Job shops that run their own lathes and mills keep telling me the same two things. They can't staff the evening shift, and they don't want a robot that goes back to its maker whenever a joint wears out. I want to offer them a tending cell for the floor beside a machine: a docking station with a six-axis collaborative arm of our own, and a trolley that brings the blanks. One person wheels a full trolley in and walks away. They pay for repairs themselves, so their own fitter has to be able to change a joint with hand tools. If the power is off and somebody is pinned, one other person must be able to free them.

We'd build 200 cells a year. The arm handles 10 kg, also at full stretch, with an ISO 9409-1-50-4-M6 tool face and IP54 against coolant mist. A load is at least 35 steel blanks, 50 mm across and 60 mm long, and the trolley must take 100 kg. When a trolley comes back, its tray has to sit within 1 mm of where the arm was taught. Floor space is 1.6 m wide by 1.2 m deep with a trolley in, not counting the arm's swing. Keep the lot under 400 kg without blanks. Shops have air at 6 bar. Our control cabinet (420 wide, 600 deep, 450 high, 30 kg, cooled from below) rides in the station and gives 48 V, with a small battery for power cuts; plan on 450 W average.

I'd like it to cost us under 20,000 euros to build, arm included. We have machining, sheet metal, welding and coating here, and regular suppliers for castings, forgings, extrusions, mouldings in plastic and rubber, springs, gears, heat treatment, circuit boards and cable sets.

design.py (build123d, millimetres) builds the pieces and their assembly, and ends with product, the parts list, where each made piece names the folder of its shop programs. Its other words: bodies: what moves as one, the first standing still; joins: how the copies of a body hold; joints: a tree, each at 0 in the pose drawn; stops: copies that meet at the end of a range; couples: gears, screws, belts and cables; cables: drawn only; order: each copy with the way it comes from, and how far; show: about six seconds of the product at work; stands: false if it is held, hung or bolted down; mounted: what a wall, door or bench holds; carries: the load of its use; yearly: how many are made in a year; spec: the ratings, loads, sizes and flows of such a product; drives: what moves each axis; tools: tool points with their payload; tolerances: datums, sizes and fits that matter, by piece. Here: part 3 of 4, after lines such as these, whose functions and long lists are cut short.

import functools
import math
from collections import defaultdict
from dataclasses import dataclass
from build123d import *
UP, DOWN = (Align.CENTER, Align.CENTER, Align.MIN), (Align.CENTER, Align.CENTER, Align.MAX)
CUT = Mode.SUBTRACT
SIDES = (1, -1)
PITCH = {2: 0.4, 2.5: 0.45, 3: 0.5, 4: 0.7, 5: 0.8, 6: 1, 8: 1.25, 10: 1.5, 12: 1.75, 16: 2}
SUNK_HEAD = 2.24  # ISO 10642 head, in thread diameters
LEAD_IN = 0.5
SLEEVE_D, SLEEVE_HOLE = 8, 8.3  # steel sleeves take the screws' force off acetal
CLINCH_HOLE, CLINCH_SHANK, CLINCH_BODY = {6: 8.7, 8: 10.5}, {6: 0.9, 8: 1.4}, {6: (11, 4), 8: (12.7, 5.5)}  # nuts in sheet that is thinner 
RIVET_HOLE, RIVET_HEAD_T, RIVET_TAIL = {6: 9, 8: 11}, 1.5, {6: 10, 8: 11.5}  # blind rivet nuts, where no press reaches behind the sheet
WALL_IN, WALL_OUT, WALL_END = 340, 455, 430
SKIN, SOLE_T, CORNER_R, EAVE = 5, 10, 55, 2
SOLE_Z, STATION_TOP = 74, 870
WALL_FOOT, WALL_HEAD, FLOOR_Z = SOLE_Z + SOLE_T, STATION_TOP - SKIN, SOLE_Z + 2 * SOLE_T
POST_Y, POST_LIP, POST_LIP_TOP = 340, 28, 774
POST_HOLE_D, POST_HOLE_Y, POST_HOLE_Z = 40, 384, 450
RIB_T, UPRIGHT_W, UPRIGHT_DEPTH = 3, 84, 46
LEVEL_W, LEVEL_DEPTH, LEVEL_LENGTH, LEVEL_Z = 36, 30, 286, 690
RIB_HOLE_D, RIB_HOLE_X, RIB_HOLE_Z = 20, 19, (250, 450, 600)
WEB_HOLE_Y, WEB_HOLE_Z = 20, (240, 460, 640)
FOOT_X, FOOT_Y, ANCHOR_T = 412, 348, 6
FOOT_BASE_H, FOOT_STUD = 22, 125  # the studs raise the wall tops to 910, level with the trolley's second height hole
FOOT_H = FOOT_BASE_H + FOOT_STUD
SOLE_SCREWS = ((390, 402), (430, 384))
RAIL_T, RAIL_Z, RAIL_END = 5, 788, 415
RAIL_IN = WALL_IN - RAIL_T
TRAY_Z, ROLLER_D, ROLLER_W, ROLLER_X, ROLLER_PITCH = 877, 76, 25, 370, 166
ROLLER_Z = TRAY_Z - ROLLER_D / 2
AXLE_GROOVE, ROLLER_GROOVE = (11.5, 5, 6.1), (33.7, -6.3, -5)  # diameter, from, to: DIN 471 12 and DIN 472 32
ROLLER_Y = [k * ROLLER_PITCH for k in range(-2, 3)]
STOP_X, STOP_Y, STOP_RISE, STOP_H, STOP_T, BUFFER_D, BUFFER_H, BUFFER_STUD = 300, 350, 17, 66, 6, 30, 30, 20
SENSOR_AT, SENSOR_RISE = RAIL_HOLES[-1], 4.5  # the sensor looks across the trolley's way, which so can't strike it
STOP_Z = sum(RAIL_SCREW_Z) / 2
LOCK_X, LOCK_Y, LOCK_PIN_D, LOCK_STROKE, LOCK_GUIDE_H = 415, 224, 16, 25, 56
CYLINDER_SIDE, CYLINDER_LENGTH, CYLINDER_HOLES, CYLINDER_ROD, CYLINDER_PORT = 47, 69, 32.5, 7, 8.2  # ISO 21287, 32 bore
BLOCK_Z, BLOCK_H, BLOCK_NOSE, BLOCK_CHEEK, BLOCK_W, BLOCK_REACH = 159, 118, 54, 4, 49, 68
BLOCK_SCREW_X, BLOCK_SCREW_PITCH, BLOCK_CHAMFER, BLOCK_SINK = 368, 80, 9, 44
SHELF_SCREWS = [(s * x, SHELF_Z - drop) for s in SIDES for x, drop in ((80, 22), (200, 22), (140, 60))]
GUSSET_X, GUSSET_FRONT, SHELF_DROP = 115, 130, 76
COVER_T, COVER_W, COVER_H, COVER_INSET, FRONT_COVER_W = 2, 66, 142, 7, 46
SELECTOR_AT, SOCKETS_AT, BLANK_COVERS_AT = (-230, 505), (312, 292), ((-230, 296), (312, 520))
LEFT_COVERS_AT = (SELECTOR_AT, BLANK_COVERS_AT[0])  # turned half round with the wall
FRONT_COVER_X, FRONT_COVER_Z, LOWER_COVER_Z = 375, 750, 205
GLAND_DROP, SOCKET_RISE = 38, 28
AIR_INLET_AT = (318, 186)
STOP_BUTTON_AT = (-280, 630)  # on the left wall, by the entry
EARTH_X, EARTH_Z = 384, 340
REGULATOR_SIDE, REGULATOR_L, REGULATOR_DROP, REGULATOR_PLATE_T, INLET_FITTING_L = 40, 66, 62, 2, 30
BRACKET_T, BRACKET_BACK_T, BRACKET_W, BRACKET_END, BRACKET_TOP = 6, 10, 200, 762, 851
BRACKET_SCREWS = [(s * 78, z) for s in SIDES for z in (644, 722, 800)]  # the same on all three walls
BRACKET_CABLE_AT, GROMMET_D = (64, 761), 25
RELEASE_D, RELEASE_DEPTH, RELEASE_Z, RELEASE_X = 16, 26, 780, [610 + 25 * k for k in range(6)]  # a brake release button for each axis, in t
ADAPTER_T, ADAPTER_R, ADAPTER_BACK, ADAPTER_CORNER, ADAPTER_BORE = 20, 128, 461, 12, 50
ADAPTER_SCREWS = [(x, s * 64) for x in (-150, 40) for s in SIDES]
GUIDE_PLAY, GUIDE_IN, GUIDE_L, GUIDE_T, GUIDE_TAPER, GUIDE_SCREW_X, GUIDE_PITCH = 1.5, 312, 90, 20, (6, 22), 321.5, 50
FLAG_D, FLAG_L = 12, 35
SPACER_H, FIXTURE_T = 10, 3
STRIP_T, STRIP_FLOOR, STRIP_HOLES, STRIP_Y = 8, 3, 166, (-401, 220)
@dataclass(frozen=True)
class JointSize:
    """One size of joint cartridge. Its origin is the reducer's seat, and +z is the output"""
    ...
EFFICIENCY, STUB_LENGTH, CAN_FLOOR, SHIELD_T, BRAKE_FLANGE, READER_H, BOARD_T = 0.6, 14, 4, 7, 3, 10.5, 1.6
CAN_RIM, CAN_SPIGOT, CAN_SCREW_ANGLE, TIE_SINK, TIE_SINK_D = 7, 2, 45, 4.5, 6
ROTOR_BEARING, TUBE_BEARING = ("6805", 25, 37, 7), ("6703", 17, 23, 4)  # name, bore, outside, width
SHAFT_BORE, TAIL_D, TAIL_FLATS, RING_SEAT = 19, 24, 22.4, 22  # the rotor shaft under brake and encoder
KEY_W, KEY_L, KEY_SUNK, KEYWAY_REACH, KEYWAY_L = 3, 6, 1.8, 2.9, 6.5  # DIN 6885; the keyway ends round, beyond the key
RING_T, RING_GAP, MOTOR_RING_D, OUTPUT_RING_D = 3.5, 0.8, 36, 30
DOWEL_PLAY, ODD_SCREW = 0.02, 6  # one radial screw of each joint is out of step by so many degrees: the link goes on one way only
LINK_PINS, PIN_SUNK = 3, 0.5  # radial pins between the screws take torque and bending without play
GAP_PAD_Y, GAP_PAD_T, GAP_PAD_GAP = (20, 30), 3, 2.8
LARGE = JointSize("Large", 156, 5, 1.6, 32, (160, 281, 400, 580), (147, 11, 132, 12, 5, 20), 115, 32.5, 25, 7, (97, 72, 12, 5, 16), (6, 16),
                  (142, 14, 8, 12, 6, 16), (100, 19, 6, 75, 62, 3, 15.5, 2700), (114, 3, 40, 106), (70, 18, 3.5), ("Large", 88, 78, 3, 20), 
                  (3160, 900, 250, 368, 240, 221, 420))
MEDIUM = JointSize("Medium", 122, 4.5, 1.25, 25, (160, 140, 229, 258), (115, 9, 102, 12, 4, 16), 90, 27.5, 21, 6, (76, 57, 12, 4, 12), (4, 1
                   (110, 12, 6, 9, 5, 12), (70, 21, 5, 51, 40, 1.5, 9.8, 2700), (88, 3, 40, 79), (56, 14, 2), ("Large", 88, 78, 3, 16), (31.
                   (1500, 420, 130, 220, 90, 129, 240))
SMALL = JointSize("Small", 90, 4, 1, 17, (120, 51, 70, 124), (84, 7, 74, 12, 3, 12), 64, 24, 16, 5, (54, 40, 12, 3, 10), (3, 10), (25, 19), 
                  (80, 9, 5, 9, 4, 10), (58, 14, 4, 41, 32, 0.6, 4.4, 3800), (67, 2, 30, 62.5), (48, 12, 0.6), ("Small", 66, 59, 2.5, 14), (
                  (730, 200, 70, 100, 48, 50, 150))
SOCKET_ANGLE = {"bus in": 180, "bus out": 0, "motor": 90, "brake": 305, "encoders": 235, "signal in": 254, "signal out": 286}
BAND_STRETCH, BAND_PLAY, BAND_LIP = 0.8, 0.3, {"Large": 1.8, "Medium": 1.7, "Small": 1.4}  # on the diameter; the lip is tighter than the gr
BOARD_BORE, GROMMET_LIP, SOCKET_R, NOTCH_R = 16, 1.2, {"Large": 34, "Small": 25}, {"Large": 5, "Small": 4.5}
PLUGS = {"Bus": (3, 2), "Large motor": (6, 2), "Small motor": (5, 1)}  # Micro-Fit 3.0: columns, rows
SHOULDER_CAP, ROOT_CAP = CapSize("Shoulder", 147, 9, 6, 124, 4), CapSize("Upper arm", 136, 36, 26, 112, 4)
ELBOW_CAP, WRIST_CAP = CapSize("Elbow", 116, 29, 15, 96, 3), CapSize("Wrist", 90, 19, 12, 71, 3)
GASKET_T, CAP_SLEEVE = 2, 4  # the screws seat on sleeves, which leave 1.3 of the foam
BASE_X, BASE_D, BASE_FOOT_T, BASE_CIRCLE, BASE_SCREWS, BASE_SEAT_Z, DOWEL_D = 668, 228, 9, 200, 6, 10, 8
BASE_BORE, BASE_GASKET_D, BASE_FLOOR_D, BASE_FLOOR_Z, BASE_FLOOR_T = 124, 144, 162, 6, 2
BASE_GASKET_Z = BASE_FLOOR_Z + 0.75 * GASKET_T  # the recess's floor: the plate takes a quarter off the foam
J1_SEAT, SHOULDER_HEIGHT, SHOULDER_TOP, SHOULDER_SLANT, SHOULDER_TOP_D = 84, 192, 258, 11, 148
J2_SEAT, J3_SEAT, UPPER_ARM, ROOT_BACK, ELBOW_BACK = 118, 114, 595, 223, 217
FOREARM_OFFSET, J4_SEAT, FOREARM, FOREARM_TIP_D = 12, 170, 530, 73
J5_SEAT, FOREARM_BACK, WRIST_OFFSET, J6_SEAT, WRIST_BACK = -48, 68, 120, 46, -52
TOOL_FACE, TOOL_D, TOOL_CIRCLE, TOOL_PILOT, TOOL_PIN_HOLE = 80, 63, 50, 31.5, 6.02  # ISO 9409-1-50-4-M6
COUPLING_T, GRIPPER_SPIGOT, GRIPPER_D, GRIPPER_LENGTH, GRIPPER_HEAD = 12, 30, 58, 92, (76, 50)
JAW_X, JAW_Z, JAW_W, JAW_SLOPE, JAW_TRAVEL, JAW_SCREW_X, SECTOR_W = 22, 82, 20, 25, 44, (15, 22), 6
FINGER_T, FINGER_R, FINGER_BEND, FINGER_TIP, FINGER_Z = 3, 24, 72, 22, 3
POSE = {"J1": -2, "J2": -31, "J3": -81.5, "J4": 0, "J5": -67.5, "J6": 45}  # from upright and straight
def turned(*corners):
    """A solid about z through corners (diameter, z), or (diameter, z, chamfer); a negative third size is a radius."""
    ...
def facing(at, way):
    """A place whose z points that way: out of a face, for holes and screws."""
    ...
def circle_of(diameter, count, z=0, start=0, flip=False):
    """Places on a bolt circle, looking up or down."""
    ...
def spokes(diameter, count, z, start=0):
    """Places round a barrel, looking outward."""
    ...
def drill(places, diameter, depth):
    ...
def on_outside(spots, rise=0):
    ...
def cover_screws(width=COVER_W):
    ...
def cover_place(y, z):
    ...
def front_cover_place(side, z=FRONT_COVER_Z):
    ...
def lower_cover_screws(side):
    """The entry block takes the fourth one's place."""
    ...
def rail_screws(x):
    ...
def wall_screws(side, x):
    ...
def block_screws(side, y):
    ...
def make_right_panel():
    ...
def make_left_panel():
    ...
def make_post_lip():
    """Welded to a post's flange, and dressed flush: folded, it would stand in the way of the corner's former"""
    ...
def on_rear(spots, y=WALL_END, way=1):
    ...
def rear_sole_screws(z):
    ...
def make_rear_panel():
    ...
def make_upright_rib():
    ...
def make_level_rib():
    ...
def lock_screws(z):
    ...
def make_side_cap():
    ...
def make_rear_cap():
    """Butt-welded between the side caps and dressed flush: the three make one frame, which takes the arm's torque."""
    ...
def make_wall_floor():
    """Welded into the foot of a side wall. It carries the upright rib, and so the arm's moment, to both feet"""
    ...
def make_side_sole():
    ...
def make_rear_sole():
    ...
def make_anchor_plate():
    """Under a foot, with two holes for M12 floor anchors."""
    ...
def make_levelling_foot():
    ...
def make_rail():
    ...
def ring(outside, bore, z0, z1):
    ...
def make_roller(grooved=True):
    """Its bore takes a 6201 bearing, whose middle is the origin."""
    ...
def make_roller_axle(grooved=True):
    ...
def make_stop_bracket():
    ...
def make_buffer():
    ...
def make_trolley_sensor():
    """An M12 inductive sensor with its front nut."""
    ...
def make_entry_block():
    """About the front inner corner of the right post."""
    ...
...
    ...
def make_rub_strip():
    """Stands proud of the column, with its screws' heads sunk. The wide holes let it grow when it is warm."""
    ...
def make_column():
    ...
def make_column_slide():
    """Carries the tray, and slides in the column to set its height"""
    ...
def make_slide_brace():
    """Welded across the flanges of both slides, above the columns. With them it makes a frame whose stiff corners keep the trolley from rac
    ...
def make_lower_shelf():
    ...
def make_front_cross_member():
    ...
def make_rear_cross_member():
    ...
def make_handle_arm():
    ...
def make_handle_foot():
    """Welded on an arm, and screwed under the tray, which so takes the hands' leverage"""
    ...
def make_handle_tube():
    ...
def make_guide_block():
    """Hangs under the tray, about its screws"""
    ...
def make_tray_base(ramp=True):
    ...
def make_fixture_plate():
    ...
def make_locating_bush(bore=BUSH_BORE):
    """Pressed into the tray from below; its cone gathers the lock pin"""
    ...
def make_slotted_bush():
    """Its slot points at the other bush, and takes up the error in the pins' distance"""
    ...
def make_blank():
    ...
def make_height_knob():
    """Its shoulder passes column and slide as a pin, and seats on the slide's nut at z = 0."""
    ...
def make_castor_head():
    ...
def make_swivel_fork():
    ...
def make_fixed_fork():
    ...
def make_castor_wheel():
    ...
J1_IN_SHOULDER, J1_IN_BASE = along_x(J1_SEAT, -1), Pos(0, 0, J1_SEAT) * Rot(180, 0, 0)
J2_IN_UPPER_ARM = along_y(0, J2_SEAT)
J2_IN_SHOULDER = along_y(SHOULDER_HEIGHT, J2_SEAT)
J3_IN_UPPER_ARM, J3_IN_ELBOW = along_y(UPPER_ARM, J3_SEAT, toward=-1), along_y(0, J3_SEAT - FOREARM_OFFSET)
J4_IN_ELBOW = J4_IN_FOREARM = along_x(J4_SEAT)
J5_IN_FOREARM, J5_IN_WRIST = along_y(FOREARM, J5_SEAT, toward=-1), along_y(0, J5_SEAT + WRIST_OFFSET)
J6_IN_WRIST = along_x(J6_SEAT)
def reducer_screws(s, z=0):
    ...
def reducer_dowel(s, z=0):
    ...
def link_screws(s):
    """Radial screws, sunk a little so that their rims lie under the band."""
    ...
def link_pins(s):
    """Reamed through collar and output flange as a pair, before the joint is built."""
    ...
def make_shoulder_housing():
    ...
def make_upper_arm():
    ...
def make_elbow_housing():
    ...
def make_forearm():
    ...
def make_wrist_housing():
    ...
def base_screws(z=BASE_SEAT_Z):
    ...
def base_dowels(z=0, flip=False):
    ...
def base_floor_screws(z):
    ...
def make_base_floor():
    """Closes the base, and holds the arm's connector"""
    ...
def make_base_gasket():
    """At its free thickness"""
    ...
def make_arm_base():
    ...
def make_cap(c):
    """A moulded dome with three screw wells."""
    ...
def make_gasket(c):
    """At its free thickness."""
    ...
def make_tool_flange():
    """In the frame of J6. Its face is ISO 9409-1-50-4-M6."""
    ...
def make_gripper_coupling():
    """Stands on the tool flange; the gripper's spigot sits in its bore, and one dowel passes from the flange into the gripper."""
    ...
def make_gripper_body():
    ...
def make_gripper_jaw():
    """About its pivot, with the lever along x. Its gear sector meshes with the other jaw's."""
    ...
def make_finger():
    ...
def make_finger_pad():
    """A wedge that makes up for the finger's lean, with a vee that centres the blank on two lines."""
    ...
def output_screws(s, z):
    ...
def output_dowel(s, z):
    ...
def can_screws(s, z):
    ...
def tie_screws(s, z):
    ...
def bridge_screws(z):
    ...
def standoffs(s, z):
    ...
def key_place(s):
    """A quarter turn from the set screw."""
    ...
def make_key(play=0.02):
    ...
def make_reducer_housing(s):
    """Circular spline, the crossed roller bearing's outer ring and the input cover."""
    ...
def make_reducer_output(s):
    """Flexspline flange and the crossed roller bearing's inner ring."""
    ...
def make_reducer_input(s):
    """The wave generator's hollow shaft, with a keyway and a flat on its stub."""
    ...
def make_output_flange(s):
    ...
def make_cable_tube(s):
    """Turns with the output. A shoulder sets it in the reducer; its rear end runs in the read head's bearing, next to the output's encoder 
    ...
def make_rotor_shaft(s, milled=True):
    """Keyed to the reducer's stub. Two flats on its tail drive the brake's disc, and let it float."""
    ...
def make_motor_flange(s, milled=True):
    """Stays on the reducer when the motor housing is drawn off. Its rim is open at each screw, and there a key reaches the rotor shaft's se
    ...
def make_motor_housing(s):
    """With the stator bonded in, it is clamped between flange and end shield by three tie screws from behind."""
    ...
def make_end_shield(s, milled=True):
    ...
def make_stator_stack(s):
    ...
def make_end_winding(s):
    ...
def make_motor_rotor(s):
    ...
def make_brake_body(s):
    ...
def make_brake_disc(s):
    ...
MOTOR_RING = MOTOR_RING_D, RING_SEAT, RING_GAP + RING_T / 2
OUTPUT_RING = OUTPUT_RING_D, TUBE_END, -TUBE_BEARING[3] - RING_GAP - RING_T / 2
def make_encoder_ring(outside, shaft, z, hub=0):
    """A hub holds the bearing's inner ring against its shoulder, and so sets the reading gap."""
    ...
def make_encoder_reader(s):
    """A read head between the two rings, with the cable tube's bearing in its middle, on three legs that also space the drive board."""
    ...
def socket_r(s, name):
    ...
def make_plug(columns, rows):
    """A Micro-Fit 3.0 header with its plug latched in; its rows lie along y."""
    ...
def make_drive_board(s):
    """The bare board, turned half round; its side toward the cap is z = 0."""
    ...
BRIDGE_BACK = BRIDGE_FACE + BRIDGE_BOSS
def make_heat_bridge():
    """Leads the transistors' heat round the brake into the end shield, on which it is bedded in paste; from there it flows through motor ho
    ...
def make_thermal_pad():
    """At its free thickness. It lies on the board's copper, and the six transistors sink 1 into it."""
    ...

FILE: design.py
def make_sealing_band(s):
    """Stretched over the next link's screws; at its other edge a greased lip runs on the housing's milled seat. Both are drawn under size.
    It is moulded 3 % smaller still, all over, which presses both on harder"""
    grip, lip, edge, end = s.band_seat - BAND_STRETCH, s.band_seat - BAND_PLAY - BAND_LIP[s.name], s.lip_z - 4.5, s.top_z + 0.8
    with BuildPart() as band:
        add(turned((s.band_seat, edge), (s.skin, edge), (s.skin, end), (grip, end), (grip, s.port_z), (s.band_seat, s.port_z), (s.band_seat, edge + 2.5), (lip, edge + 1.2), (lip, edge + 0.7)))
    return band.part


def make_standoff(thread, length):
    with BuildPart() as post:
        with BuildSketch():
            RegularPolygon(2.5 if thread < 3 else 2.75, 6, major_radius=False)
        extrude(amount=length)
        Cylinder(thread / 2, 8, align=DOWN)
        drill([Pos(0, 0, length)], thread, 9)
    return post.part


def make_bearing_ring(bore, outside, width, inner):
    """One ring of a ball bearing; the outer one carries the shields."""
    race = bore + 0.32 * (outside - bore)
    return ring(race, bore, 0, width) if inner else ring(outside, race + 0.1, 0, width)


# ---- Standard parts

HEX = {2: 1.5, 2.5: 2, 3: 2.5, 4: 3, 5: 4, 6: 5, 8: 6, 10: 8, 12: 10}
CAP_HEAD = {2: 3.8, 2.5: 4.5, 3: 5.5, 4: 7, 5: 8.5, 6: 10, 8: 13, 10: 16, 12: 18}
BUTTON_HEAD = {3: 5.7, 4: 7.6, 6: 10.5, 8: 14, 10: 17.5, 12: 21}


def make_screw(standard, d, length):
    shank = [(0, -length), (d, -length, 0.1 * d)]
    head, top, key = {"ISO4762": ([(d, 0), (CAP_HEAD[d], 0), (CAP_HEAD[d], d, 0.1 * d)], d, HEX[d]),
                      "ISO7380": ([(d, 0), (BUTTON_HEAD.get(d), 0), (BUTTON_HEAD.get(d), 0.12 * d), (1.45 * d, 0.36 * d), (0.85 * d, 0.55 * d)], 0.55 * d, 0.62 * d),
                      "ISO10642": ([(d, -0.62 * d), (SUNK_HEAD * d, 0)], 0, 0.62 * d),
                      "ISO4026": ([(d, 0)], 0, d / 2)}[standard]
    with BuildPart() as piece:
        add(turned(*shank, *head, (0, top)))
        with BuildSketch(Plane.XY.offset(top)):
            RegularPolygon(key / 2, 6, major_radius=False)
        extrude(amount=-0.4 * d, mode=CUT)
    return piece.part


def make_nut(thread, across, height):
    with BuildPart() as piece:
        with BuildSketch():
            RegularPolygon(across / 2, 6, major_radius=False)
            Circle(thread / 2, mode=CUT)
        extrude(amount=height)
    return piece.part


def make_clinch_nut(thread):
    shank, (body, height) = CLINCH_HOLE[thread], CLINCH_BODY[thread]
    with BuildPart() as piece:
        add(turned((thread, -CLINCH_SHANK[thread]), (shank, -CLINCH_SHANK[thread]), (shank, 0), (body, 0), (body, height), (thread, height)))
    return piece.part


def make_rivet_nut(thread, sheet, sunk=True):
    """As set: its neck is folded up behind the sheet, whose near face is z = 0."""
    hole, neck, end = RIVET_HOLE[thread], thread + 1.2, -sheet - RIVET_TAIL[thread]
    head = [(neck, 0), (hole + 2 * RIVET_HEAD_T, 0), (hole, -RIVET_HEAD_T)] if sunk else [(neck, RIVET_HEAD_T), (hole + 4, RIVET_HEAD_T), (hole + 4, 0), (hole, 0)]
    with BuildPart() as piece:
        add(turned(*head, (hole, -sheet), (hole + 3, -sheet), (hole + 3, -sheet - 1.8, -0.8), (hole, -sheet - 1.8), (hole, end, 0.4), (thread, end), (thread, end + thread), (neck, end + thread)))
    return piece.part


def make_circlip(groove, thickness, width, lug, gap):
    """As it sits in its groove. Width and lug count outward from there: negative in a bore."""
    toward_gap = (Align.CENTER, Align.MAX, Align.MIN)
    with BuildPart() as clip:
        add(ring(groove, groove + 2 * lug, 0, thickness))
        Box(3 * gap, groove, thickness, align=toward_gap, mode=Mode.INTERSECT)
        add(ring(groove, groove + 2 * width, 0, thickness))
        Box(gap, groove, thickness, align=toward_gap, mode=CUT)
    return clip.part


def make_dowel(d=DOWEL_D, length=20):
    with BuildPart() as pin:
        add(turned((0, 0), (d, 0, LEAD_IN), (d, length, LEAD_IN), (0, length)))
    return pin.part


def make_pull_dowel(d, length):
    """Its outer end, at z = 0, is threaded for a puller."""
    with BuildPart() as pin:
        add(turned((0, -length), (d, -length, LEAD_IN), (d, 0, 0.2), (0, 0)))
        drill([Pos()], max(d - 2, 2.5), d)
    return pin.part


def make_diamond_pin(d, length):
    """Its round half is pressed in. The other half bears only on two narrow lands along y, so it clocks a part that a pilot centres, and gives 0.1 along x."""
    with BuildPart() as pin:
        with BuildSketch(Plane.XY.offset(length / 2)):
            Polygon((0.3 * d, 0), (0, 0.75 * d), (-0.3 * d, 0), (0, -0.75 * d), align=None)
            Circle((d - DOWEL_PLAY) / 2, mode=Mode.INTERSECT)
        extrude(amount=length / 2)
        Cylinder(d / 2, length / 2, align=UP)
        add(make_dowel(d, length), mode=Mode.INTERSECT)
    return pin.part


# ---- The list of pieces

PIECES, SHAPES, PLACES = {}, {}, defaultdict(list)
BODIES, JOINS = defaultdict(list), []
STEEL, ALUMINIUM, CASTING, STAINLESS, ACETAL = "mild steel S235", "aluminium 6061-T6", "aluminium A356", "stainless steel 304", "acetal (POM)"
PALE, BLACK, WHITE = "#c9c9cb paint", "#1c1c1e paint", "#e4e4e6 paint"


def made(name, make, material, finish, **more):
    SHAPES[name], PIECES[name] = make, {"folder": name.lower().replace(" ", "_"), "material": material, "finish": finish, **more}


def bought(name, make, sold_as, material, finish, grams, **more):
    SHAPES[name], PIECES[name] = make, {"bought": sold_as, "material": material, "finish": finish, "grams": grams, **more}


def standard(name, make, sold_as):
    SHAPES[name], PIECES[name] = make, {"bought": sold_as, "finish": "zinc steel" if sold_as.startswith("ISO") else "steel"}
    return name


def threads(places, d, depth, male=False, pitch=None):
    return [{"male": male, "d": d, "pitch": pitch or PITCH[d], "from": list(p.position), "to": list((p * Pos(0, 0, -depth)).position)} for p in places]


def of(function, *sizes):
    return functools.partial(function, *sizes)


def alike(material, finish, *makes):
    for make in makes:
        made(make.__name__[5:].replace("_", " ").capitalize(), make, material, finish)


alike(STEEL, PALE, make_right_panel, make_left_panel, make_rear_panel, make_post_lip, make_upright_rib, make_level_rib, make_side_cap, make_rear_cap, make_wall_floor,
      make_blank_cover, make_front_cover, make_lower_cover, make_selector_cover, make_socket_cover, make_bracket_back, make_bracket_top, make_bracket_cheek,
      make_button_cheek, make_column, make_column_slide, make_slide_brace, make_front_cross_member, make_rear_cross_member)
alike(STEEL, BLACK, make_side_sole, make_rear_sole, make_rail, make_controller_shelf, make_shelf_gusset, make_wheel_beam, make_lower_shelf, make_tray_base,
      make_handle_arm, make_handle_foot, make_handle_tube)
alike("structural steel S355", PALE, make_pendant_holder)
alike("structural steel S355", BLACK, make_stop_bracket)
alike(STAINLESS, "stainless steel", make_anchor_plate, make_fixture_plate)
alike("stainless spring steel 301", "stainless steel", make_finger)
alike(ACETAL, "black plastic", make_roller, make_entry_block, make_rub_strip, make_guide_block)
alike("stainless steel 303", "stainless steel", make_roller_axle)
alike("stainless steel 420", "stainless steel", make_lock_pin, make_locating_bush, make_slotted_bush)
alike(ALUMINIUM, "grey anodised aluminium", make_lock_guide, make_gripper_coupling)
alike(ALUMINIUM, "aluminium", make_heat_bridge)
alike(ALUMINIUM, WHITE, make_adapter_plate, make_arm_base, make_tool_flange)
alike("aluminium 5052-H32", "aluminium", make_base_floor)
alike(CASTING, WHITE, make_shoulder_housing, make_upper_arm, make_elbow_housing, make_forearm, make_wrist_housing)
alike("rubber NBR", "light grey rubber", make_finger_pad)
alike("foam", "white foam", make_base_gasket)
for c in (SHOULDER_CAP, ROOT_CAP, ELBOW_CAP, WRIST_CAP):
    made(f"{c.name} cap", of(make_cap, c), "PC-ABS", "#e4e4e6 plastic")
    made(f"{c.name} gasket", of(make_gasket, c), "foam", "white foam")
    bought(f"Cap sleeve M{c.thread}", of(ring, c.sleeve, c.thread + 0.2, -CAP_SLEEVE, 0), f"brass spacer sleeve {c.sleeve} x {CAP_SLEEVE} for M{c.thread}", "brass", "brass", 0.3)

bought("Blank", make_blank, "steel workpiece 50 x 60", "steel C45", "bright steel", 920, prop=True)
bought("Levelling foot", make_levelling_foot, f"levelling foot M16 x {FOOT_STUD}, base 38", "stainless steel", "stainless steel", 310,
       threads=threads([Pos(0, 0, FOOT_H)], 16, FOOT_STUD, True) + threads([Rot(180, 0, 0)], 8, 14))
bought("Buffer", make_buffer, "rubber buffer 30 x 30 with M8 x 20 stud, 100 N/mm", "rubber", "black rubber", 40, threads=threads([Pos()], 8, BUFFER_STUD, True))
bought("Trolley sensor", make_trolley_sensor, "inductive proximity sensor M12, flush, 24 V, 6 mm", "brass", "nickel", 30, threads=threads([Pos()], 12, 28, True, 1))
LOCK_CYLINDER = "compact air cylinder 32 x 25, inside thread M8, with position sensor"
bought("Lock cylinder body", make_cylinder_body, LOCK_CYLINDER, "aluminium", "aluminium", 294, threads=threads(cylinder_threads(), 6, 12) + threads(cylinder_ports(), 9.73, 7.5, pitch=0.907))
bought("Lock cylinder rod", make_cylinder_rod, LOCK_CYLINDER, "stainless steel", "stainless steel", 52, threads=threads([Pos(0, 0, CYLINDER_ROD)], 8, 14))
bought("Flow restrictor", make_restrictor, "one-way flow restrictor G1/8, push-in 6 mm", "brass", "nickel", 20, threads=threads([Pos()], 9.73, 6, True, 0.907))
bought("Branch fitting", make_branch_fitting, "Y push-in fitting G1/8 to 2 x 6 mm", "PBT, brass", "light grey plastic", 15, threads=threads([Pos()], 9.73, 6, True, 0.907))
bought("Selector knob", make_selector_head, "22 mm selector knob for an air valve, two detented positions", "zinc", "chrome", 50, threads=threads([Pos(0, 0, -COVER_T)], 22, 12, True, 1.5))
bought("Selector valve", make_selector_valve, "5/2 air valve for a 22 mm knob, outlets G1/8, silenced", "aluminium", "aluminium", 130,
       threads=threads([Pos(0, 0, -COVER_T)], 22, 13, pitch=1.5) + threads(valve_ports()[1:3], 9.73, 7.5, pitch=0.907))
bought("Air inlet", make_air_inlet, "quick coupling G1/4", "brass", "nickel", 90, threads=threads([Pos(0, 0, -SKIN)], 13.16, 10, True, 1.337))

bought("Inlet fitting", make_inlet_fitting, "push-in fitting with inside thread G1/4, 6 mm tube", "brass", "nickel", 20, threads=threads([Rot(180, 0, 0)], 13.16, 12, pitch=1.337))
bought("Filter regulator", make_filter_regulator, "air filter regulator with wall plate, push-in 6 mm, 8 bar, with 3/2 solenoid valve 24 V, closed at rest", "aluminium", "grey plastic", 380)
for label, contacts in (("Power", "key A, 2 x 30 A, earth and 4 signal contacts"), ("Signal", "key B, 26 x 2 A")):
    bought(f"{label} socket", make_panel_socket, f"sealed panel socket M20, {contacts}", "zinc", "black plastic", 35, threads=threads([Pos()], 20, 12, True, 1.5))
bought("Cable gland", make_cable_gland, "cable gland M12 x 1.5 for 6 mm", "PA6", "light grey plastic", 4, threads=threads([Pos()], 12, 9, True, 1.5))
for label, hole, bore, wall in (("Wall", GROMMET_D, 19, SKIN), ("Rib", RIB_HOLE_D, 15, RIB_T), ("Post", POST_HOLE_D, 32, 2 * SKIN)):
    bought(f"{label} grommet", of(make_grommet, hole, bore, wall), f"rubber grommet for a {hole} mm hole, bore {bore}, {wall} mm panel", "rubber", "grey rubber", round(hole * wall / 28))
bought("Board grommet", of(make_grommet, BOARD_BORE, 7, BOARD_T, GROMMET_LIP), f"split rubber grommet for a {BOARD_BORE} mm hole, bore 7, {BOARD_T} mm panel", "rubber", "black rubber", 0.9)
bought("Earth stud", make_earth_stud, "weld stud M6 x 10, ISO 13918 PT, steel 4.8, copper plated", STEEL, "copper", 2, threads=threads([Pos(0, 0, 10)], 6, 8, True))
bought("Ring terminal", make_ring_terminal, "crimp ring terminal M6, blue, 1.5-2.5 mm2", "copper, tinned", "tin", 1.2)
bought("Clinch nut M8", of(make_clinch_nut, 8), "self-clinching nut M8, knurled shank", "steel", "zinc steel", 3.7, threads=threads([Pos(0, 0, CLINCH_BODY[8][1])], 8, CLINCH_BODY[8][1] + CLINCH_SHANK[8]))
for label, thread, sheet, sunk, grams in (("Wall", 8, SKIN, True, 7), ("Wall", 6, SKIN, True, 4.5), ("Rib", 6, RIB_T, False, 4.5)):
    bought(f"{label} rivet nut M{thread}", of(make_rivet_nut, thread, sheet, sunk), f"blind rivet nut M{thread}, knurled, {'countersunk' if sunk else 'flat'} head, sheet {sheet}, steel", "steel", "zinc steel", grams,
           set=True, threads=threads([Pos(0, 0, thread - sheet - RIVET_TAIL[thread])], thread, thread))
bought("Axle circlip", of(make_circlip, AXLE_GROOVE[0], 1, 1.8, 3.3, 3.3), "shaft circlip DIN 471 12 x 1, groove 11.5 x 1.1", "spring steel", "blackened steel", 0.5)
bought("Roller circlip", of(make_circlip, ROLLER_GROOVE[0], 1.2, -3.2, -5.4, 6.6), "bore circlip DIN 472 32 x 1.2, groove 33.7 x 1.3", "spring steel", "blackened steel", 2.3)
for label, length in (("Block", BLOCK_NOSE - BLOCK_SINK), ("Strip", STRIP_FLOOR), ("Guide", GUIDE_T)):
    bought(f"{label} sleeve", of(ring, SLEEVE_D, 6.2, -length, 0), f"steel spacer sleeve {SLEEVE_D} x {length} for M6", "steel", "zinc steel", round(0.16 * length, 1))
bought("Sensor flag", of(ring, FLAG_D, 6.2, 0, FLAG_L), f"steel spacer sleeve {FLAG_D} x {FLAG_L} for M6", "steel", "zinc steel", 23)
bought("Emergency stop button", make_stop_button, "emergency stop button 22 mm, 40 mm head, twist release, 2 NC", "PA6", "red plastic", 60, threads=threads([Pos()], 22, 16, True, 1.5))
bought("Brake release button", make_release_button, "push button 16 mm, momentary, flush, IP65, 2 NO, 48 V 1 A", "stainless steel", "stainless steel", 14, threads=threads([Pos()], RELEASE_D, 15, True, 1))
for d, pitch, across, height, grams in ((12, 1, 17, 4, 5), (12, 1.5, 17, 4, 5), (RELEASE_D, 1, 19, 3, 2.8), (20, 1.5, 24, 4, 5), (22, 1.5, 27, 6, 5)):
    bought(f"Panel nut M{d}x{pitch}", of(make_nut, d, across, height), f"panel nut M{d} x {pitch}", "brass", "nickel", grams, threads=threads([Pos(0, 0, height)], d, height, pitch=pitch))
PENDANT = "teach pendant, 12 inch touch screen, 24 V, with three-position enabling switch and two-channel emergency stop"
bought("Pendant case", make_pendant_case, PENDANT, "PC-ABS", "#e4e4e6 plastic", 1400)
bought("Pendant screen", make_pendant_screen, PENDANT, "glass", "#d8d8dc plastic", 400)
bought("Pendant stop button", make_pendant_stop_button, PENDANT, "PA6", "red plastic", 18)
bought("Stylus tether", make_stylus_tether, PENDANT, "TPU", "#c0c0c4 plastic", 10)
SWIVEL, FIXED = "swivel castor 125 x 37, stem M12 x 18, brake, 100 kg", "fixed castor 125 x 37, two M8 nuts, 100 kg"
bought("Swivel castor head", make_castor_head, SWIVEL, "zinc steel", "#55555a paint", 120, threads=threads([Pos(0, 0, 18)], 12, 18, True))
bought("Swivel castor fork", make_swivel_fork, SWIVEL, "zinc steel", "#55555a paint", 370)
bought("Swivel castor wheel", make_castor_wheel, SWIVEL, "PA6, rubber tread", "black rubber", 380)
bought("Fixed castor fork", make_fixed_fork, FIXED, "zinc steel", "#808085 paint", 400, threads=threads(fixed_castor_screws(0), 8, 11))
bought("Fixed castor wheel", make_castor_wheel, FIXED, "PA6, rubber tread", "black rubber", 380)
bought("Plate spacer", of(ring, 12, 6.4, 0, SPACER_H), "aluminium round spacer M6 x 10, plain, outside 12", "aluminium", "aluminium", 2.2)
bought("Height knob", make_height_knob, "knurled shoulder thumb screw M8 x 8, head 28", "stainless steel", "stainless steel", 60, threads=threads([Pos()], 8, 8, True))
GRIPPER = "electric angular gripper 48 V 0.5 A, 200 N, 14 N m, servo motor with encoder and worm gearbox"
bought("Gripper body", make_gripper_body, GRIPPER, "aluminium", "#77787c paint", 780)
bought("Gripper jaw", make_gripper_jaw, GRIPPER, "steel", "#77787c paint", 45, threads=threads([Pos(x, 0, FINGER_Z) for x in JAW_SCREW_X], 3, 7))
standard("Foot nut", of(make_nut, 16, 24, 14.8), "ISO4032 M16")
standard("Foot lock nut", of(make_nut, 16, 24, 8), "ISO4035 M16")
standard("Earth nut", of(make_nut, 6, 10, 5.2), "ISO4032 M6")
standard("Clinch nut M6", of(make_clinch_nut, 6), "CLINCH M6")
standard("Base dowel", make_dowel, "ISO2338 8x20")
standard("Flange dowel", of(make_dowel, 6, 24), "ISO2338 6x24")
for label, sizes in (("Roller bearing", ("6201", 12, 32, 10)), ("Rotor bearing 6805", ROTOR_BEARING)):
    standard(f"{label} inner ring", of(make_bearing_ring, *sizes[1:], True), f"BEARING {sizes[0]}")
    standard(f"{label} outer ring", of(make_bearing_ring, *sizes[1:], False), f"BEARING {sizes[0]}")
for part, inner, grams in (("inner", True, 1.3), ("outer", False, 2.5)):
    bought(f"Tube bearing {part} ring", of(make_bearing_ring, *TUBE_BEARING[1:], inner), "thin section ball bearing {} 2RS, {} x {} x {}".format(*TUBE_BEARING), "bearing steel", "steel", grams)
bought("Thermal pad", make_thermal_pad, f"thermal gap pad {GAP_PAD_T} mm, 3 W/mK, very soft, insulating, self-adhesive", "silicone", "grey rubber", 4)
bought("Rotor key", make_key, f"parallel key DIN6885 B {KEY_W} x {KEY_W} x {KEY_L}, steel C45", "steel C45", "steel", 0.4)
for label, (outside, shaft, z), hub, reading in (("Motor", MOTOR_RING, 0, "17 bit"), ("Output", OUTPUT_RING, RING_GAP, "absolute 19 bit")):
    bought(f"{label} encoder ring", of(make_encoder_ring, outside, shaft, z, hub), f"magnetic encoder ring with set screw thread M2, bore {round(shaft)}, {reading}", "steel", "dark grey plastic", 14,
           threads=threads(spokes(outside, 1, z), 2, (outside - shaft) / 2))
for label, (columns, rows) in PLUGS.items():
    bought(f"{label} plug", of(make_plug, columns, rows), f"Micro-Fit 3.0 vertical header with its plug, {rows} x {columns}, 8.5 A a contact", "PA66, brass", "black plastic", round(1 + 0.4 * columns * rows, 1))

for s in (LARGE, MEDIUM, SMALL):
    n, kind = s.name, s.board[0]
    reducer = (f"strain wave reducer, high-torque hollow unit {s.frame} with crossed roller bearing for {s.gearing[3]} N m, dowel holes and keyed input stub, "
               f"{s.gearing[0]} to 1, {s.gearing[1]} N m average, bore {s.stub[1]}")
    motor = f"frameless torque motor {s.motor[0]} x {s.motor[1]}, bore {s.motor[4]}, {s.motor[5]} N m, 48 V, wound for {s.motor[6]} A and {s.motor[7]} rpm, with thermistor"
    brake = f"spring-applied hollow brake {s.brake[2]} N m, 48 V, floating disc, bore {TAIL_D} with two flats"
    bought(f"{n} reducer housing", of(make_reducer_housing, s), reducer, "alloy steel", "grey steel", s.grams[0], threads=threads(can_screws(s, -s.depth), s.pilot[2], 9))
    bought(f"{n} reducer output", of(make_reducer_output, s), reducer, "bearing steel", "bright steel", s.grams[1], threads=threads(output_screws(s, s.out_z), s.output[3], 2 * s.output[3] + 1))
    bought(f"{n} reducer input", of(make_reducer_input, s), reducer, "alloy steel", "bright steel", s.grams[2])
    bought(f"{n} motor stator", of(make_stator_stack, s), motor, "laminated silicon steel", "steel", s.grams[3])
    bought(f"{n} motor winding", of(make_end_winding, s), motor, "copper, potted", "copper", s.grams[4] / 2)
    bought(f"{n} motor rotor", of(make_motor_rotor, s), motor, "steel ring with neodymium magnets", "nickel", s.grams[5])
    bought(f"{n} brake body", of(make_brake_body, s), brake, "steel", "blackened steel", round(0.85 * s.grams[6]))
    bought(f"{n} brake disc", of(make_brake_disc, s), brake, "steel", "steel", round(0.15 * s.grams[6]))
    bought(f"{n} sealing band", of(make_sealing_band, s), f"sealing band with running lip for {s.skin} mm, NBR", "rubber NBR", "#e4e4e6 rubber", round(s.skin / 9))
    bought(f"{n} link pin", of(make_pull_dowel, *s.spigot[4:]), "pull dowel DIN 7979 {} m6 x {}, hardened".format(*s.spigot[4:]), "bearing steel", "steel", round(0.005 * s.spigot[4] ** 2 * s.spigot[5], 1))
    bought(f"{n} diamond pin", of(make_diamond_pin, *s.dowel), "diamond locating pin {} x {}, hardened".format(*s.dowel), "bearing steel", "steel", round(0.0047 * s.dowel[0] ** 2 * s.dowel[1], 1))
    bought(f"{n} standoff", of(make_standoff, *s.board[3:]), f"male-female hexagon standoff M{s.board[3]} x {s.board[4]} + 8", "brass", "brass", round(s.board[4] / 6, 1),
           threads=threads([Pos()], s.board[3], 8, True) + threads([Pos(0, 0, s.board[4])], s.board[3], 9))
    made(f"{n} output flange", of(make_output_flange, s), ALUMINIUM, "anodised aluminium")
    made(f"{n} motor flange", of(make_motor_flange, s), ALUMINIUM, "anodised aluminium")
    made(f"{n} motor housing", of(make_motor_housing, s), ALUMINIUM, "black anodised aluminium")
    made(f"{n} end shield", of(make_end_shield, s), ALUMINIUM, "anodised aluminium")
    made(f"{n} rotor shaft", of(make_rotor_shaft, s), "alloy steel 42CrMo4", "blackened steel")
    made(f"{n} cable tube", of(make_cable_tube, s), ALUMINIUM, "anodised aluminium")
    bought(f"{kind} encoder read head", of(make_encoder_reader, s), f"two-sided absolute encoder read head with battery-free turn counter, two SPI ports, 3.3 V, holes on {s.board[2]}", "PPS", "blue plastic", 12)
    made(f"{kind} drive board", of(make_drive_board, s), "FR4", "green")


# ---- Where each copy lies, which body it moves with, and how it goes in

def way_of(place, way=(0, 0, 1)):
    """A direction of a place, in the product's frame."""
    return tuple(round(v, 6) + 0 for v in (place * Pos(*way)).position - place.position)


def copies(piece, body, *places):
    first = len(PLACES[piece]) + 1
    PLACES[piece] += places
    names = [f"{piece}-{first + k}" for k in range(len(places))]
    BODIES[body] += names
    return names


def join(how, names, *others):
    JOINS.extend([name, other, how] for name in names for other in others)


class Bench:
    """One stage of the assembly: pieces are put on in order, placed and led in within the stage's frame."""

    def __init__(self, name, body, frame=Pos()):
        self.name, self.body, self.frame, self.steps = name, body, frame, []

    def lead(self, names, way, travel, **more):
        """way is one direction, or a list of moves."""
        how = {"path": [way_of(self.frame, move) for move in way]} if isinstance(way, list) else {"from": way_of(self.frame, way), "travel": travel}
        self.steps.append({"put": names, **how, **more})
        return names

    def copy(self, piece, *places, body=None):
        return copies(piece, body or self.body, *[self.frame * p for p in places or [Pos()]])

    def put(self, piece, *places, way=(0, 0, 1), travel=60, body=None, **more):
        return self.lead(self.copy(piece, *places, body=body), way, travel, **more)

    def drive(self, piece, places, travel=30, body=None, back=1):
        """Each copy comes in along its own z."""
        names, ways = self.copy(piece, *places, body=body), defaultdict(list)
        for name, place in zip(names, places):
            ways[way_of(place, (0, 0, back))].append(name)
        for way, some in ways.items():
            self.lead(some, way, travel)
        return names

    def screws(self, head, d, length, places, body=None, beyond=3, lock="thread lock"):
        iso = {"Cap": "ISO4762", "Button": "ISO7380", "Countersunk": "ISO10642", "Set": "ISO4026"}[head]
        piece = standard(f"{head} screw M{d}x{length}, {lock}", of(make_screw, iso, d, length), f"{iso} M{d}x{length}")
        return self.drive(piece, places, length + beyond, body)

    def sleeved(self, sleeve, length, places):
        self.drive(sleeve, places, 60)
        self.screws("Button", 6, length, places)

    def clinch(self, thread, screws, thickness, sheet):
        """Nuts behind the sheet, for screws that lie at its near face."""
        join("press", self.drive(f"Clinch nut M{thread}", [p * Pos(0, 0, -thickness) * FLIP for p in screws], 8), *sheet)

    def rivet(self, piece, places, sheet):
        """Set from the near side."""
        join("stake", self.drive(piece, places), *sheet)

    def mount(self, other, way=(0, 0, 1), travel=60):
        self.steps.append({"group": other.name, "steps": other.steps})
        self.lead(["@" + other.name], way, travel)


FLIP = Rot(180, 0, 0)
X_PLUS, X_MINUS, Y_PLUS, Y_MINUS, Z_PLUS, Z_MINUS = (1, 0, 0), (-1, 0, 0), (0, 1, 0), (0, -1, 0), (0, 0, 1), (0, 0, -1)
HALF_TURNS = {"right": Pos(), "left": Rot(0, 0, 180)}
BODIES["station"] = []
cell, hinges = Bench("cell", "station"), []


def hinge(name, on, moves, place, **more):
    hinges.append({"name": name, "type": "hinge", "on": on, "moves": moves, "at": list(place.position), "axis": way_of(place), **more})


def weld_ribs(wall, panel, turn):
    """An upright and two level ribs, on a skin that looks toward +x before the turn."""
    upright = wall.put("Upright rib", turn * Pos(0, 0, FLOOR_Z), way=way_of(turn, X_MINUS))
    levels = [turn * Pos(0, s * (UPRIGHT_W / 2 + 1), LEVEL_Z) * Rot(-90 * s, 0, 0) for s in SIDES]
    join("weld", upright + wall.put("Level rib", *levels, way=way_of(turn, X_MINUS)), *panel)
    return upright


def side_wall(side, turn):
    """The wall, its panel, its cap and its upright rib. The lips close the posts last."""
    wall = Bench(f"{side} wall", "station", turn)
    panel = wall.put(f"{side.title()} panel", turn)
    upright = weld_ribs(wall, panel, Pos(WALL_OUT - SKIN, 0, 0))
    floor, cap = wall.put("Wall floor", way=Z_MINUS), wall.put("Side cap")
    join("weld", floor + cap, *panel, *upright)
    for s in SIDES:
        join("weld", wall.put("Post lip", Pos(WALL_IN + SKIN, s * (POST_Y + SKIN / 2), WALL_FOOT), way=[(0, -20 * s, 0), (-60, 0, 0)]), *panel)
    return wall, panel, cap, upright


def stand(walls, side, turn):
    walls.put("Side sole", turn, way=Z_MINUS)
    walls.screws("Button", 8, 20, [turn * Pos(x, s * y, SOLE_Z) * FLIP for x, y in SOLE_SCREWS for s in SIDES])
    for s in SIDES:
        foot = Bench(f"{side} foot {s}", "station", turn * Pos(FOOT_X, s * FOOT_Y, 0))
        foot.put("Anchor plate")
        foot.put("Levelling foot", Pos(0, 0, ANCHOR_T))
        foot.screws("Countersunk", 8, 16, [FLIP])
        foot.put("Foot lock nut", Pos(0, 0, SOLE_Z - 8), travel=100)
        walls.mount(foot, Z_MINUS, 100)
        walls.put("Foot nut", turn * Pos(FOOT_X, s * FOOT_Y, FLOOR_Z), way=[way_of(turn, move) for move in ((0, 0, 70), (0, -100 * s, 0), (-150, 0, 0))])


EARTH = Plane((EARTH_X, WALL_END - SKIN, EARTH_Z), x_dir=Z_PLUS, z_dir=Y_MINUS).location
REGULATOR = Plane((WALL_OUT - SKIN - UPRIGHT_DEPTH - RIVET_HEAD_T, 0, WEB_HOLE_Z[1]), x_dir=Y_MINUS, z_dir=X_MINUS).location


def station_frame():
    """The three walls are screwed together, welded into one by their caps, coated, and then stood on their feet."""
    walls, rear = Bench("walls", "station"), Bench("rear wall", "station")
    right, right_panel, right_cap, right_rib = side_wall("right", RIGHT)
    to_stud = [(0, -150, 0), (-130, 0, 0)]
    join("weld", right.put("Earth stud", EARTH, way=to_stud), *right_panel)
    panel = rear.put("Rear panel")
    rear.clinch(6, rear_sole_screws(WALL_FOOT), SKIN, panel)
    upright = weld_ribs(rear, panel, Pos(0, WALL_END - SKIN, 0) * Rot(0, 0, 90))
    left, left_panel, left_cap, _ = side_wall("left", LEFT)
    for wall, sheet, s in ((right, right_panel, 1), (left, left_panel, -1)):
        wall.rivet("Wall rivet nut M8", rail_screws(WALL_IN) + [wall.frame * p for p in wall_screws(s, WALL_IN)], sheet)
        wall.rivet("Wall rivet nut M6", [wall.frame * p for p in block_screws(s, -WALL_END)], sheet)
    right.rivet("Rib rivet nut M6", [REGULATOR * p for p in regulator_screws(-RIVET_HEAD_T)], right_rib)
    for wall in (right, rear, left):
        walls.mount(wall, X_MINUS)
    walls.screws("Button", 8, 22, [p for s in SIDES for p in wall_screws(s, WALL_IN - SKIN)])
    join("weld", walls.put("Rear cap"), *panel, *upright, *right_cap, *left_cap)
    walls.put("Rear sole", way=Z_MINUS)
    walls.screws("Button", 6, 20, rear_sole_screws(SOLE_Z))
    for side, turn in HALF_TURNS.items():
        stand(walls, side, turn)
    walls.put("Ring terminal", EARTH * Pos(0, 0, 1), way=to_stud)
    walls.put("Earth nut", EARTH * Pos(0, 0, 1.8), way=to_stud)
    return walls


def lock(side, turn):
    top = Pos(LOCK_X, LOCK_Y, WALL_HEAD - LOCK_GUIDE_H)
    unit, moving = Bench(f"{side} lock", "station", turn * top), f"{side} lock pin"
    unit.lead(unit.copy("Lock cylinder body") + unit.copy("Lock cylinder rod", body=moving), (0, 0, 1), 60)
    unit.screws("Set", 8, 25, [Pos(0, 0, CYLINDER_ROD + 11)], moving)
    unit.put("Lock pin", Pos(0, 0, CYLINDER_ROD), body=moving)
    unit.put("Lock guide", Pos(0, 0, LOCK_GUIDE_H))
    unit.drive("Flow restrictor", cylinder_ports())
    cell.mount(unit, [(0, 0, -10), way_of(turn, (-160, 0, 0))])
    cell.screws("Countersunk", 6, 70, [turn * p for p in lock_screws(STATION_TOP)])


SENSOR = facing((RAIL_IN, *SENSOR_AT), X_MINUS)


def rail(side, turn):
    bench = Bench(f"{side} rail", "station", turn)
    bench.put("Rail")
    for k, y in enumerate(ROLLER_Y):
        place, name = facing((ROLLER_X, y, ROLLER_Z), X_PLUS), f"{side} roller {k + 1}"
        unit = Bench(name, "station", turn * place)
        roller = unit.put("Roller", body=name)
        inner, outer = unit.lead(unit.copy("Roller bearing inner ring", Pos(0, 0, -5)) + unit.copy("Roller bearing outer ring", Pos(0, 0, -5), body=name), Z_MINUS, 20)
        join("press", roller, outer)
        join("snap", unit.put("Roller circlip", Pos(0, 0, ROLLER_GROOVE[1] + 0.05), way=Z_MINUS, travel=10, body=name), *roller)
        axle = unit.put("Roller axle", way=Z_MINUS)
        join("press", axle, inner)
        join("snap", unit.put("Axle circlip", Pos(0, 0, AXLE_GROOVE[1] + 0.05), travel=10), *axle)
        bench.mount(unit, X_PLUS)
        hinge(name, "station", name, unit.frame)
    bench.screws("Button", 8, 16, [facing((RAIL_IN, y, ROLLER_Z), X_MINUS) for y in ROLLER_Y])
    if side == "right":
        bench.drive("Trolley sensor", [SENSOR], 60)
        bench.drive("Panel nut M12x1", [SENSOR * Pos(0, 0, -RAIL_T) * FLIP], 34)
    cell.mount(bench, [(0, 0, -12), way_of(turn, (-80, 0, 0))])


def fit_in_panel(piece, place, panel_t, nut_name, *way_out):
    cell.drive(piece, [place], 60)
    cell.put(nut_name, place * Pos(0, 0, -panel_t) * FLIP, way=[way_of(place, (0, 0, -34)), *way_out])


RIGHT, LEFT, REAR = *HALF_TURNS.values(), Pos(0, WALL_END - WALL_OUT) * Rot(0, 0, 90)
cell.mount(station_frame())
console = Bench("shelf", "station")
floor = console.put("Controller shelf")
join("weld", console.put("Shelf gusset", *[Pos(s * GUSSET_X, 0, 0) for s in SIDES], way=Z_MINUS), *floor)
console.clinch(8, on_rear(SHELF_SCREWS, WALL_END - SKIN), SKIN, floor)
cell.mount(console, Y_MINUS, 100)
cell.screws("Button", 8, 16, on_rear(SHELF_SCREWS))
cell.put("Wall grommet", *on_outside([BRACKET_CABLE_AT]), way=X_PLUS, travel=12)
USED_RIB_HOLES = [*[(RIGHT, z) for z in RIB_HOLE_Z], (REAR, RIB_HOLE_Z[1]), (LEFT, RIB_HOLE_Z[1])]
cell.drive("Rib grommet", [turn * facing((WALL_OUT - SKIN - RIB_HOLE_X, s * UPRIGHT_W / 2, z), (0, s, 0)) for turn, z in USED_RIB_HOLES for s in SIDES], 10)
cell.drive("Post grommet", [facing((s * (WALL_IN - SKIN), POST_HOLE_Y, POST_HOLE_Z), (-s, 0, 0)) for s in SIDES], 16)

bracket = Bench("bracket", "station")
shelf = bracket.put("Bracket top")
cheeks = [bracket.put(piece, Pos(0, s * (BRACKET_W - BRACKET_T) / 2), way=(0, s, 0))[0] for piece, s in zip(("Button cheek", "Bracket cheek"), SIDES)]
join("weld", cheeks, *shelf)
join("weld", bracket.put("Bracket back", way=X_MINUS), *shelf, *cheeks)  # the top's seam lies underneath, so that the adapter plate sits flat
cell.mount(bracket, X_PLUS)
cell.screws("Button", 10, 16, [p * FLIP for p in on_outside(BRACKET_SCREWS, -SKIN)])
ADAPTER = Pos(BASE_X, 0, BRACKET_TOP)
ARM = ADAPTER * Pos(0, 0, ADAPTER_T)
adapter = cell.put("Adapter plate", ADAPTER)
cell.screws("Cap", 10, 25, [ADAPTER * Pos(x, y, -BRACKET_T) * FLIP for x, y in ADAPTER_SCREWS])
join("press", cell.put("Base dowel", *[ARM * p for p in base_dowels(-13)]), *adapter)

for side, turn in HALF_TURNS.items():
    lock(side, turn)
    rail(side, turn)
for s, upturn in zip(SIDES, (Pos(), Rot(0, 180, 0))):
    stop = Pos(0, 0, STOP_Z) * upturn * Pos(0, 0, -STOP_Z)
    cell.screws("Button", 8, 22, [stop * p for p in rail_screws(RAIL_IN)[2:]])
    cell.put("Stop bracket", stop, way=(-s, 0, 0))
    cell.screws("Button", 8, 30, [stop * p for p in rail_screws(RAIL_IN - STOP_T)[:2]], beyond=80)
    cell.drive("Buffer", [facing((s * STOP_X, STOP_Y, STOP_Z + STOP_RISE), Y_MINUS)])
    cell.put("Entry block", Pos(s * WALL_IN, -WALL_END, BLOCK_Z) * upturn, way=Y_MINUS, travel=90)
    cell.sleeved("Block sleeve", 25, block_screws(s, BLOCK_SINK - BLOCK_NOSE - WALL_END))

for piece, place, width in (("Selector cover", cover_place(*SELECTOR_AT), COVER_W), ("Socket cover", cover_place(*SOCKETS_AT), COVER_W),
                            *[("Blank cover", turn * cover_place(*at), COVER_W) for turn, spots in ((RIGHT, BLANK_COVERS_AT), (LEFT, LEFT_COVERS_AT)) for at in spots],
                            *[("Front cover", front_cover_place(s), FRONT_COVER_W) for s in SIDES]):
    cell.drive(piece, [place])
    cell.screws("Button", 4, 8, [place * p for p in cover_screws(width)])
for s, over in zip(SIDES, (Pos(), Pos(0, 0, COVER_T) * Rot(0, 180, 0))):
    place = front_cover_place(s, LOWER_COVER_Z)
    cell.put("Lower cover", place * over, way=Y_MINUS, travel=70)
    cell.screws("Button", 4, 8, [place * p for p in lower_cover_screws(s)])
VALVE, INLET = cover_place(*SELECTOR_AT) * Pos(0, 0, COVER_T), cover_place(*AIR_INLET_AT)
GLAND = VALVE * Pos(0, -GLAND_DROP)
ARM_SOCKET, SIGNAL_SOCKET = (cover_place(*SOCKETS_AT) * Pos(0, s * SOCKET_RISE, COVER_T) for s in SIDES)
STOP_BUTTON = facing((-WALL_OUT, *STOP_BUTTON_AT), X_MINUS)
cell.drive("Selector knob", [VALVE])
cell.put("Selector valve", VALVE, way=X_MINUS, travel=150)
BRANCHES = [VALVE * p for p in valve_ports()[1:3]]
cell.put("Branch fitting", *BRANCHES, way=[(0, 20, 0), (-140, 0, 0)])
PAST_POST = [(0, -80, 0), (-130, 0, 0)]
fit_in_panel("Cable gland", GLAND, COVER_T, "Panel nut M12x1.5")
for piece, socket in (("Power socket", ARM_SOCKET), ("Signal socket", SIGNAL_SOCKET)):
    fit_in_panel(piece, socket, COVER_T, "Panel nut M20x1.5", *PAST_POST)
cell.drive("Air inlet", [INLET])
INLET_FITTING = INLET * Pos(0, 0, -SKIN) * FLIP
cell.put("Inlet fitting", INLET_FITTING, way=[(-14, 0, 0), *PAST_POST])
cell.drive("Filter regulator", [REGULATOR], 80)
cell.screws("Button", 6, 16, [REGULATOR * p for p in regulator_screws(REGULATOR_PLATE_T)], beyond=80)
RELEASES = release_buttons(BRACKET_W / 2)
for place in RELEASES:
    fit_in_panel("Brake release button", place, BRACKET_T, f"Panel nut M{RELEASE_D}x1", (0, 0, -140))
fit_in_panel("Emergency stop button", STOP_BUTTON, SKIN, "Panel nut M22x1.5", (110, 0, 0))

SHOULDER = ARM * Rot(0, 0, POSE["J1"]) * Rot(0, -90, 0)
UPPER = SHOULDER * Pos(SHOULDER_HEIGHT, 0, 0) * Rot(0, POSE["J2"], 0)
ELBOW = UPPER * Pos(UPPER_ARM, FOREARM_OFFSET, 0) * Rot(0, POSE["J3"], 0)
FORE = ELBOW * Rot(POSE["J4"], 0, 0)
WRIST = FORE * Pos(FOREARM, -WRIST_OFFSET, 0) * Rot(0, POSE["J5"], 0)
TOOL = WRIST * J6_IN_WRIST * Rot(0, 0, POSE["J6"])
COUPLING = TOOL * Pos(0, 0, TOOL_FACE - J6_SEAT)
HAND = COUPLING * Pos(0, 0, COUPLING_T)


@dataclass
class ArmAxis:
    """A joint: its cartridge lies in the holder, and turns the other link."""

    name: str
    size: JointSize
    holder: str
    seat: Location
    other: str
    port: Location
    limit: int
    speed: int


AXES = [ArmAxis("J1", LARGE, "shoulder", SHOULDER * J1_IN_SHOULDER, "station", ARM * J1_IN_BASE, 360, 100),
        ArmAxis("J2", LARGE, "upper arm", UPPER * J2_IN_UPPER_ARM, "shoulder", SHOULDER * J2_IN_SHOULDER, 125, 80),
        ArmAxis("J3", MEDIUM, "upper arm", UPPER * J3_IN_UPPER_ARM, "elbow", ELBOW * J3_IN_ELBOW, 160, 100),
        ArmAxis("J4", SMALL, "elbow", ELBOW * J4_IN_ELBOW, "forearm", FORE * J4_IN_FOREARM, 360, 180),
        ArmAxis("J5", SMALL, "forearm", FORE * J5_IN_FOREARM, "wrist", WRIST * J5_IN_WRIST, 360, 180),
        ArmAxis("J6", SMALL, "wrist", WRIST * J6_IN_WRIST, "flange", TOOL, 360, 180)]
J1, J2, J3, J4, J5, J6 = AXES
couples, drives, output_flanges = [], [], {}


def drive_board(axis):
    """The board with its plugs, and the grommet that grips the bus where it comes out of the joint."""
    s, kind = axis.size, axis.size.board[0]
    bench = Bench(f"{axis.name} board", axis.holder, axis.seat * Pos(0, 0, s.board_back))
    board = bench.put(f"{kind} drive board", Rot(0, 0, 180))
    for name, plug in (("bus in", "Bus"), ("bus out", "Bus"), ("motor", f"{kind} motor")):
        join("solder", bench.drive(f"{plug} plug", circle_of(2 * socket_r(s, name), 1, 0, SOCKET_ANGLE[name], flip=True), 10), *board)
    bench.drive("Board grommet", [FLIP], 8)
    return bench

def cartridge(axis):
    """Built from the reducer backward. Stator and rotor are bonded on the bench, and all of it comes off the reducer again by screws that are reached from behind."""
    s, n, kind, rotor = axis.size, axis.size.name, axis.size.board[0], f"{axis.name} rotor"
    bench, output = Bench(f"{axis.name} cartridge", axis.holder, axis.seat), axis.seat.inverse() * axis.port
    rear, spun = functools.partial(bench.put, way=Z_MINUS), Rot(0, 0, CAN_SCREW_ANGLE)  # the set screw faces a gap in the motor flange's rim
    housing, flexspline, wave = bench.lead(bench.copy(f"{n} reducer housing") + bench.copy(f"{n} reducer output", output, body=axis.other) + bench.copy(f"{n} reducer input", spun, body=rotor), (0, 0, 1), 60)
    join("press", rear(f"{n} diamond pin", reducer_dowel(s, s.dowel[1] / 2) * FLIP), housing)
    join("press", bench.put(f"{n} diamond pin", output * output_dowel(s, s.out_z - s.dowel[1] / 2), body=axis.other), flexspline)
    rear(f"{n} motor flange")
    bench.screws("Countersunk", s.pilot[2], 10, can_screws(s, -s.depth - CAN_FLOOR))
    bench.put("Rotor key", spun * key_place(s), way=[way_of(spun, (0, 3, 0)), (0, 0, -30)], body=rotor)
    spindle, motor = Bench(f"{axis.name} spindle", rotor, axis.seat * spun), Bench(f"{axis.name} motor", axis.holder, axis.seat)
    shaft, (magnets,) = spindle.put(f"{n} rotor shaft"), spindle.put(f"{n} motor rotor", way=Z_MINUS)
    join("glue", shaft, magnets)
    bench.mount(spindle, Z_MINUS)
    bench.screws("Set", *s.set_screw, [spun * p for p in spokes(s.stub[0] - 1 + 2 * s.set_screw[1], 1, s.set_z)], rotor)
    can = motor.put(f"{n} motor housing")
    stator, *_ = motor.lead(motor.copy(f"{n} motor stator") + motor.copy(f"{n} motor winding", Pos(0, 0, s.stack_z), Pos(0, 0, s.stack_z - s.motor[1]) * FLIP), Z_MINUS, 40)
    join("glue", can, stator)
    bench.mount(motor, Z_MINUS, 80)
    bearing, race = f"Rotor bearing {ROTOR_BEARING[0]}", Pos(0, 0, s.can_z + 2 - ROTOR_BEARING[3])
    inner, outer = bench.lead(bench.copy(f"{bearing} inner ring", race, body=rotor) + bench.copy(f"{bearing} outer ring", race), Z_MINUS, 40)
    join("press", shaft, inner)
    rear(f"{n} end shield")
    bench.screws("Cap", *s.can[1:3], tie_screws(s, s.shield_z + TIE_SINK))
    bench.lead(bench.copy(f"{n} brake body") + bench.copy(f"{n} brake disc", spun, body=rotor), Z_MINUS, 40)
    bench.drive(f"{n} standoff", standoffs(s, s.shield_z - BRAKE_FLANGE))
    reader = Pos(0, 0, s.reader_z)

    def encoder_ring(piece, sizes, body):
        rear(piece, reader, body=body)
        bench.screws("Set", 2, 6, [reader * p for p in spokes(sizes[1] + 2 * 6, 1, sizes[2])], body)

    encoder_ring("Motor encoder ring", MOTOR_RING, rotor)
    join("glue", rear(f"{n} cable tube", output, travel=150, body=axis.other), flexspline)
    rear(f"{kind} encoder read head", reader)
    race = reader * Pos(0, 0, -TUBE_BEARING[3])
    bench.lead(bench.copy("Tube bearing inner ring", race, body=axis.other) + bench.copy("Tube bearing outer ring", race), Z_MINUS, 20)
    encoder_ring("Output encoder ring", OUTPUT_RING, axis.other)
    if s is LARGE:
        bridge = rear("Heat bridge")
        bench.screws("Cap", 3, 35, bridge_screws(BRIDGE_BACK))
        join("glue", rear("Thermal pad"), *bridge)
    bench.mount(drive_board(axis), Z_MINUS)
    bench.screws("Cap", s.board[3], 20, standoffs(s, s.board_back))
    couples.append({"follows": rotor, "drive": axis.name, "ratio": -s.gearing[0], "between": [wave, flexspline], "unit": True})
    drives.append({"joint": axis.name, "by": [stator, magnets], "rated": s.rated, "peak": s.gearing[2], "speed": axis.speed, "brake": True})
    return bench


def link(casting, frame, *axes):
    """A casting with its cartridges and their output flanges."""
    bench = Bench(axes[0].holder, axes[0].holder)
    bench.put(casting, frame)
    for axis in axes:
        s = axis.size
        bench.mount(cartridge(axis), way_of(axis.seat), 160)
        bench.screws("Cap", *s.flange[4:], [axis.seat * p for p in reducer_screws(s, s.flange[1])])
        output_flanges[axis.name] = bench.drive(f"{s.name} output flange", [axis.port], body=axis.other)
        bench.screws("Cap", *s.output[3:], [axis.port * p for p in output_screws(s, s.out_z + s.spigot[2])], axis.other)
    return bench


def close_joint(axis):
    """The band waits on the barrel, and is then drawn over the screws: "opened" stands for that"""
    s = axis.size
    join("press", cell.drive(f"{s.name} link pin", [axis.port * p * Pos(0, 0, -PIN_SUNK) for p in link_pins(s)], body=axis.other), *output_flanges[axis.name])
    cell.screws("Countersunk", *s.spigot[4:], [axis.port * p for p in link_screws(s)], axis.other)
    cell.steps.append({"put": cell.copy(f"{s.name} sealing band", axis.port, body=axis.other), "in_place": "opened"})


base = Bench("base", "station", ARM)
base.put("Arm base")
base.put("Base gasket", Pos(0, 0, BASE_GASKET_Z - GASKET_T), way=Z_MINUS)
base.put("Base floor", Pos(0, 0, BASE_FLOOR_Z - BASE_FLOOR_T), way=Z_MINUS)
base.screws("Button", 3, 8, base_floor_screws(BASE_FLOOR_Z - BASE_FLOOR_T))
BASE_SOCKET = Pos(0, 0, BASE_FLOOR_Z - BASE_FLOOR_T) * FLIP
base.drive("Power socket", [BASE_SOCKET])
base.put("Panel nut M20x1.5", Pos(0, 0, BASE_FLOOR_Z))
cell.mount(base)
cell.screws("Cap", 8, 25, [ARM * p for p in base_screws()])
for axis, bench, back in ((J1, link("Shoulder housing", SHOULDER, J1), -1), (J2, link("Upper arm", UPPER, J2, J3), -1), (J3, link("Elbow housing", ELBOW, J4), 1),
                          (J4, link("Forearm", FORE, J5), 1), (J5, link("Wrist housing", WRIST, J6), 1)):
    cell.mount(bench, way_of(axis.seat, (0, 0, back)), 40)
    close_joint(axis)
flange = cell.drive("Tool flange", [TOOL], body="flange")
close_joint(J6)
join("glue", cell.drive("Flange dowel", [COUPLING * p for p in circle_of(TOOL_CIRCLE, 1, -5)], body="flange"), *flange)
cell.drive("Gripper coupling", [COUPLING], body="flange")
cell.screws("Cap", 6, 12, [COUPLING * p for p in circle_of(TOOL_CIRCLE, 4, COUPLING_T - 7, 45)], "flange", beyond=40)
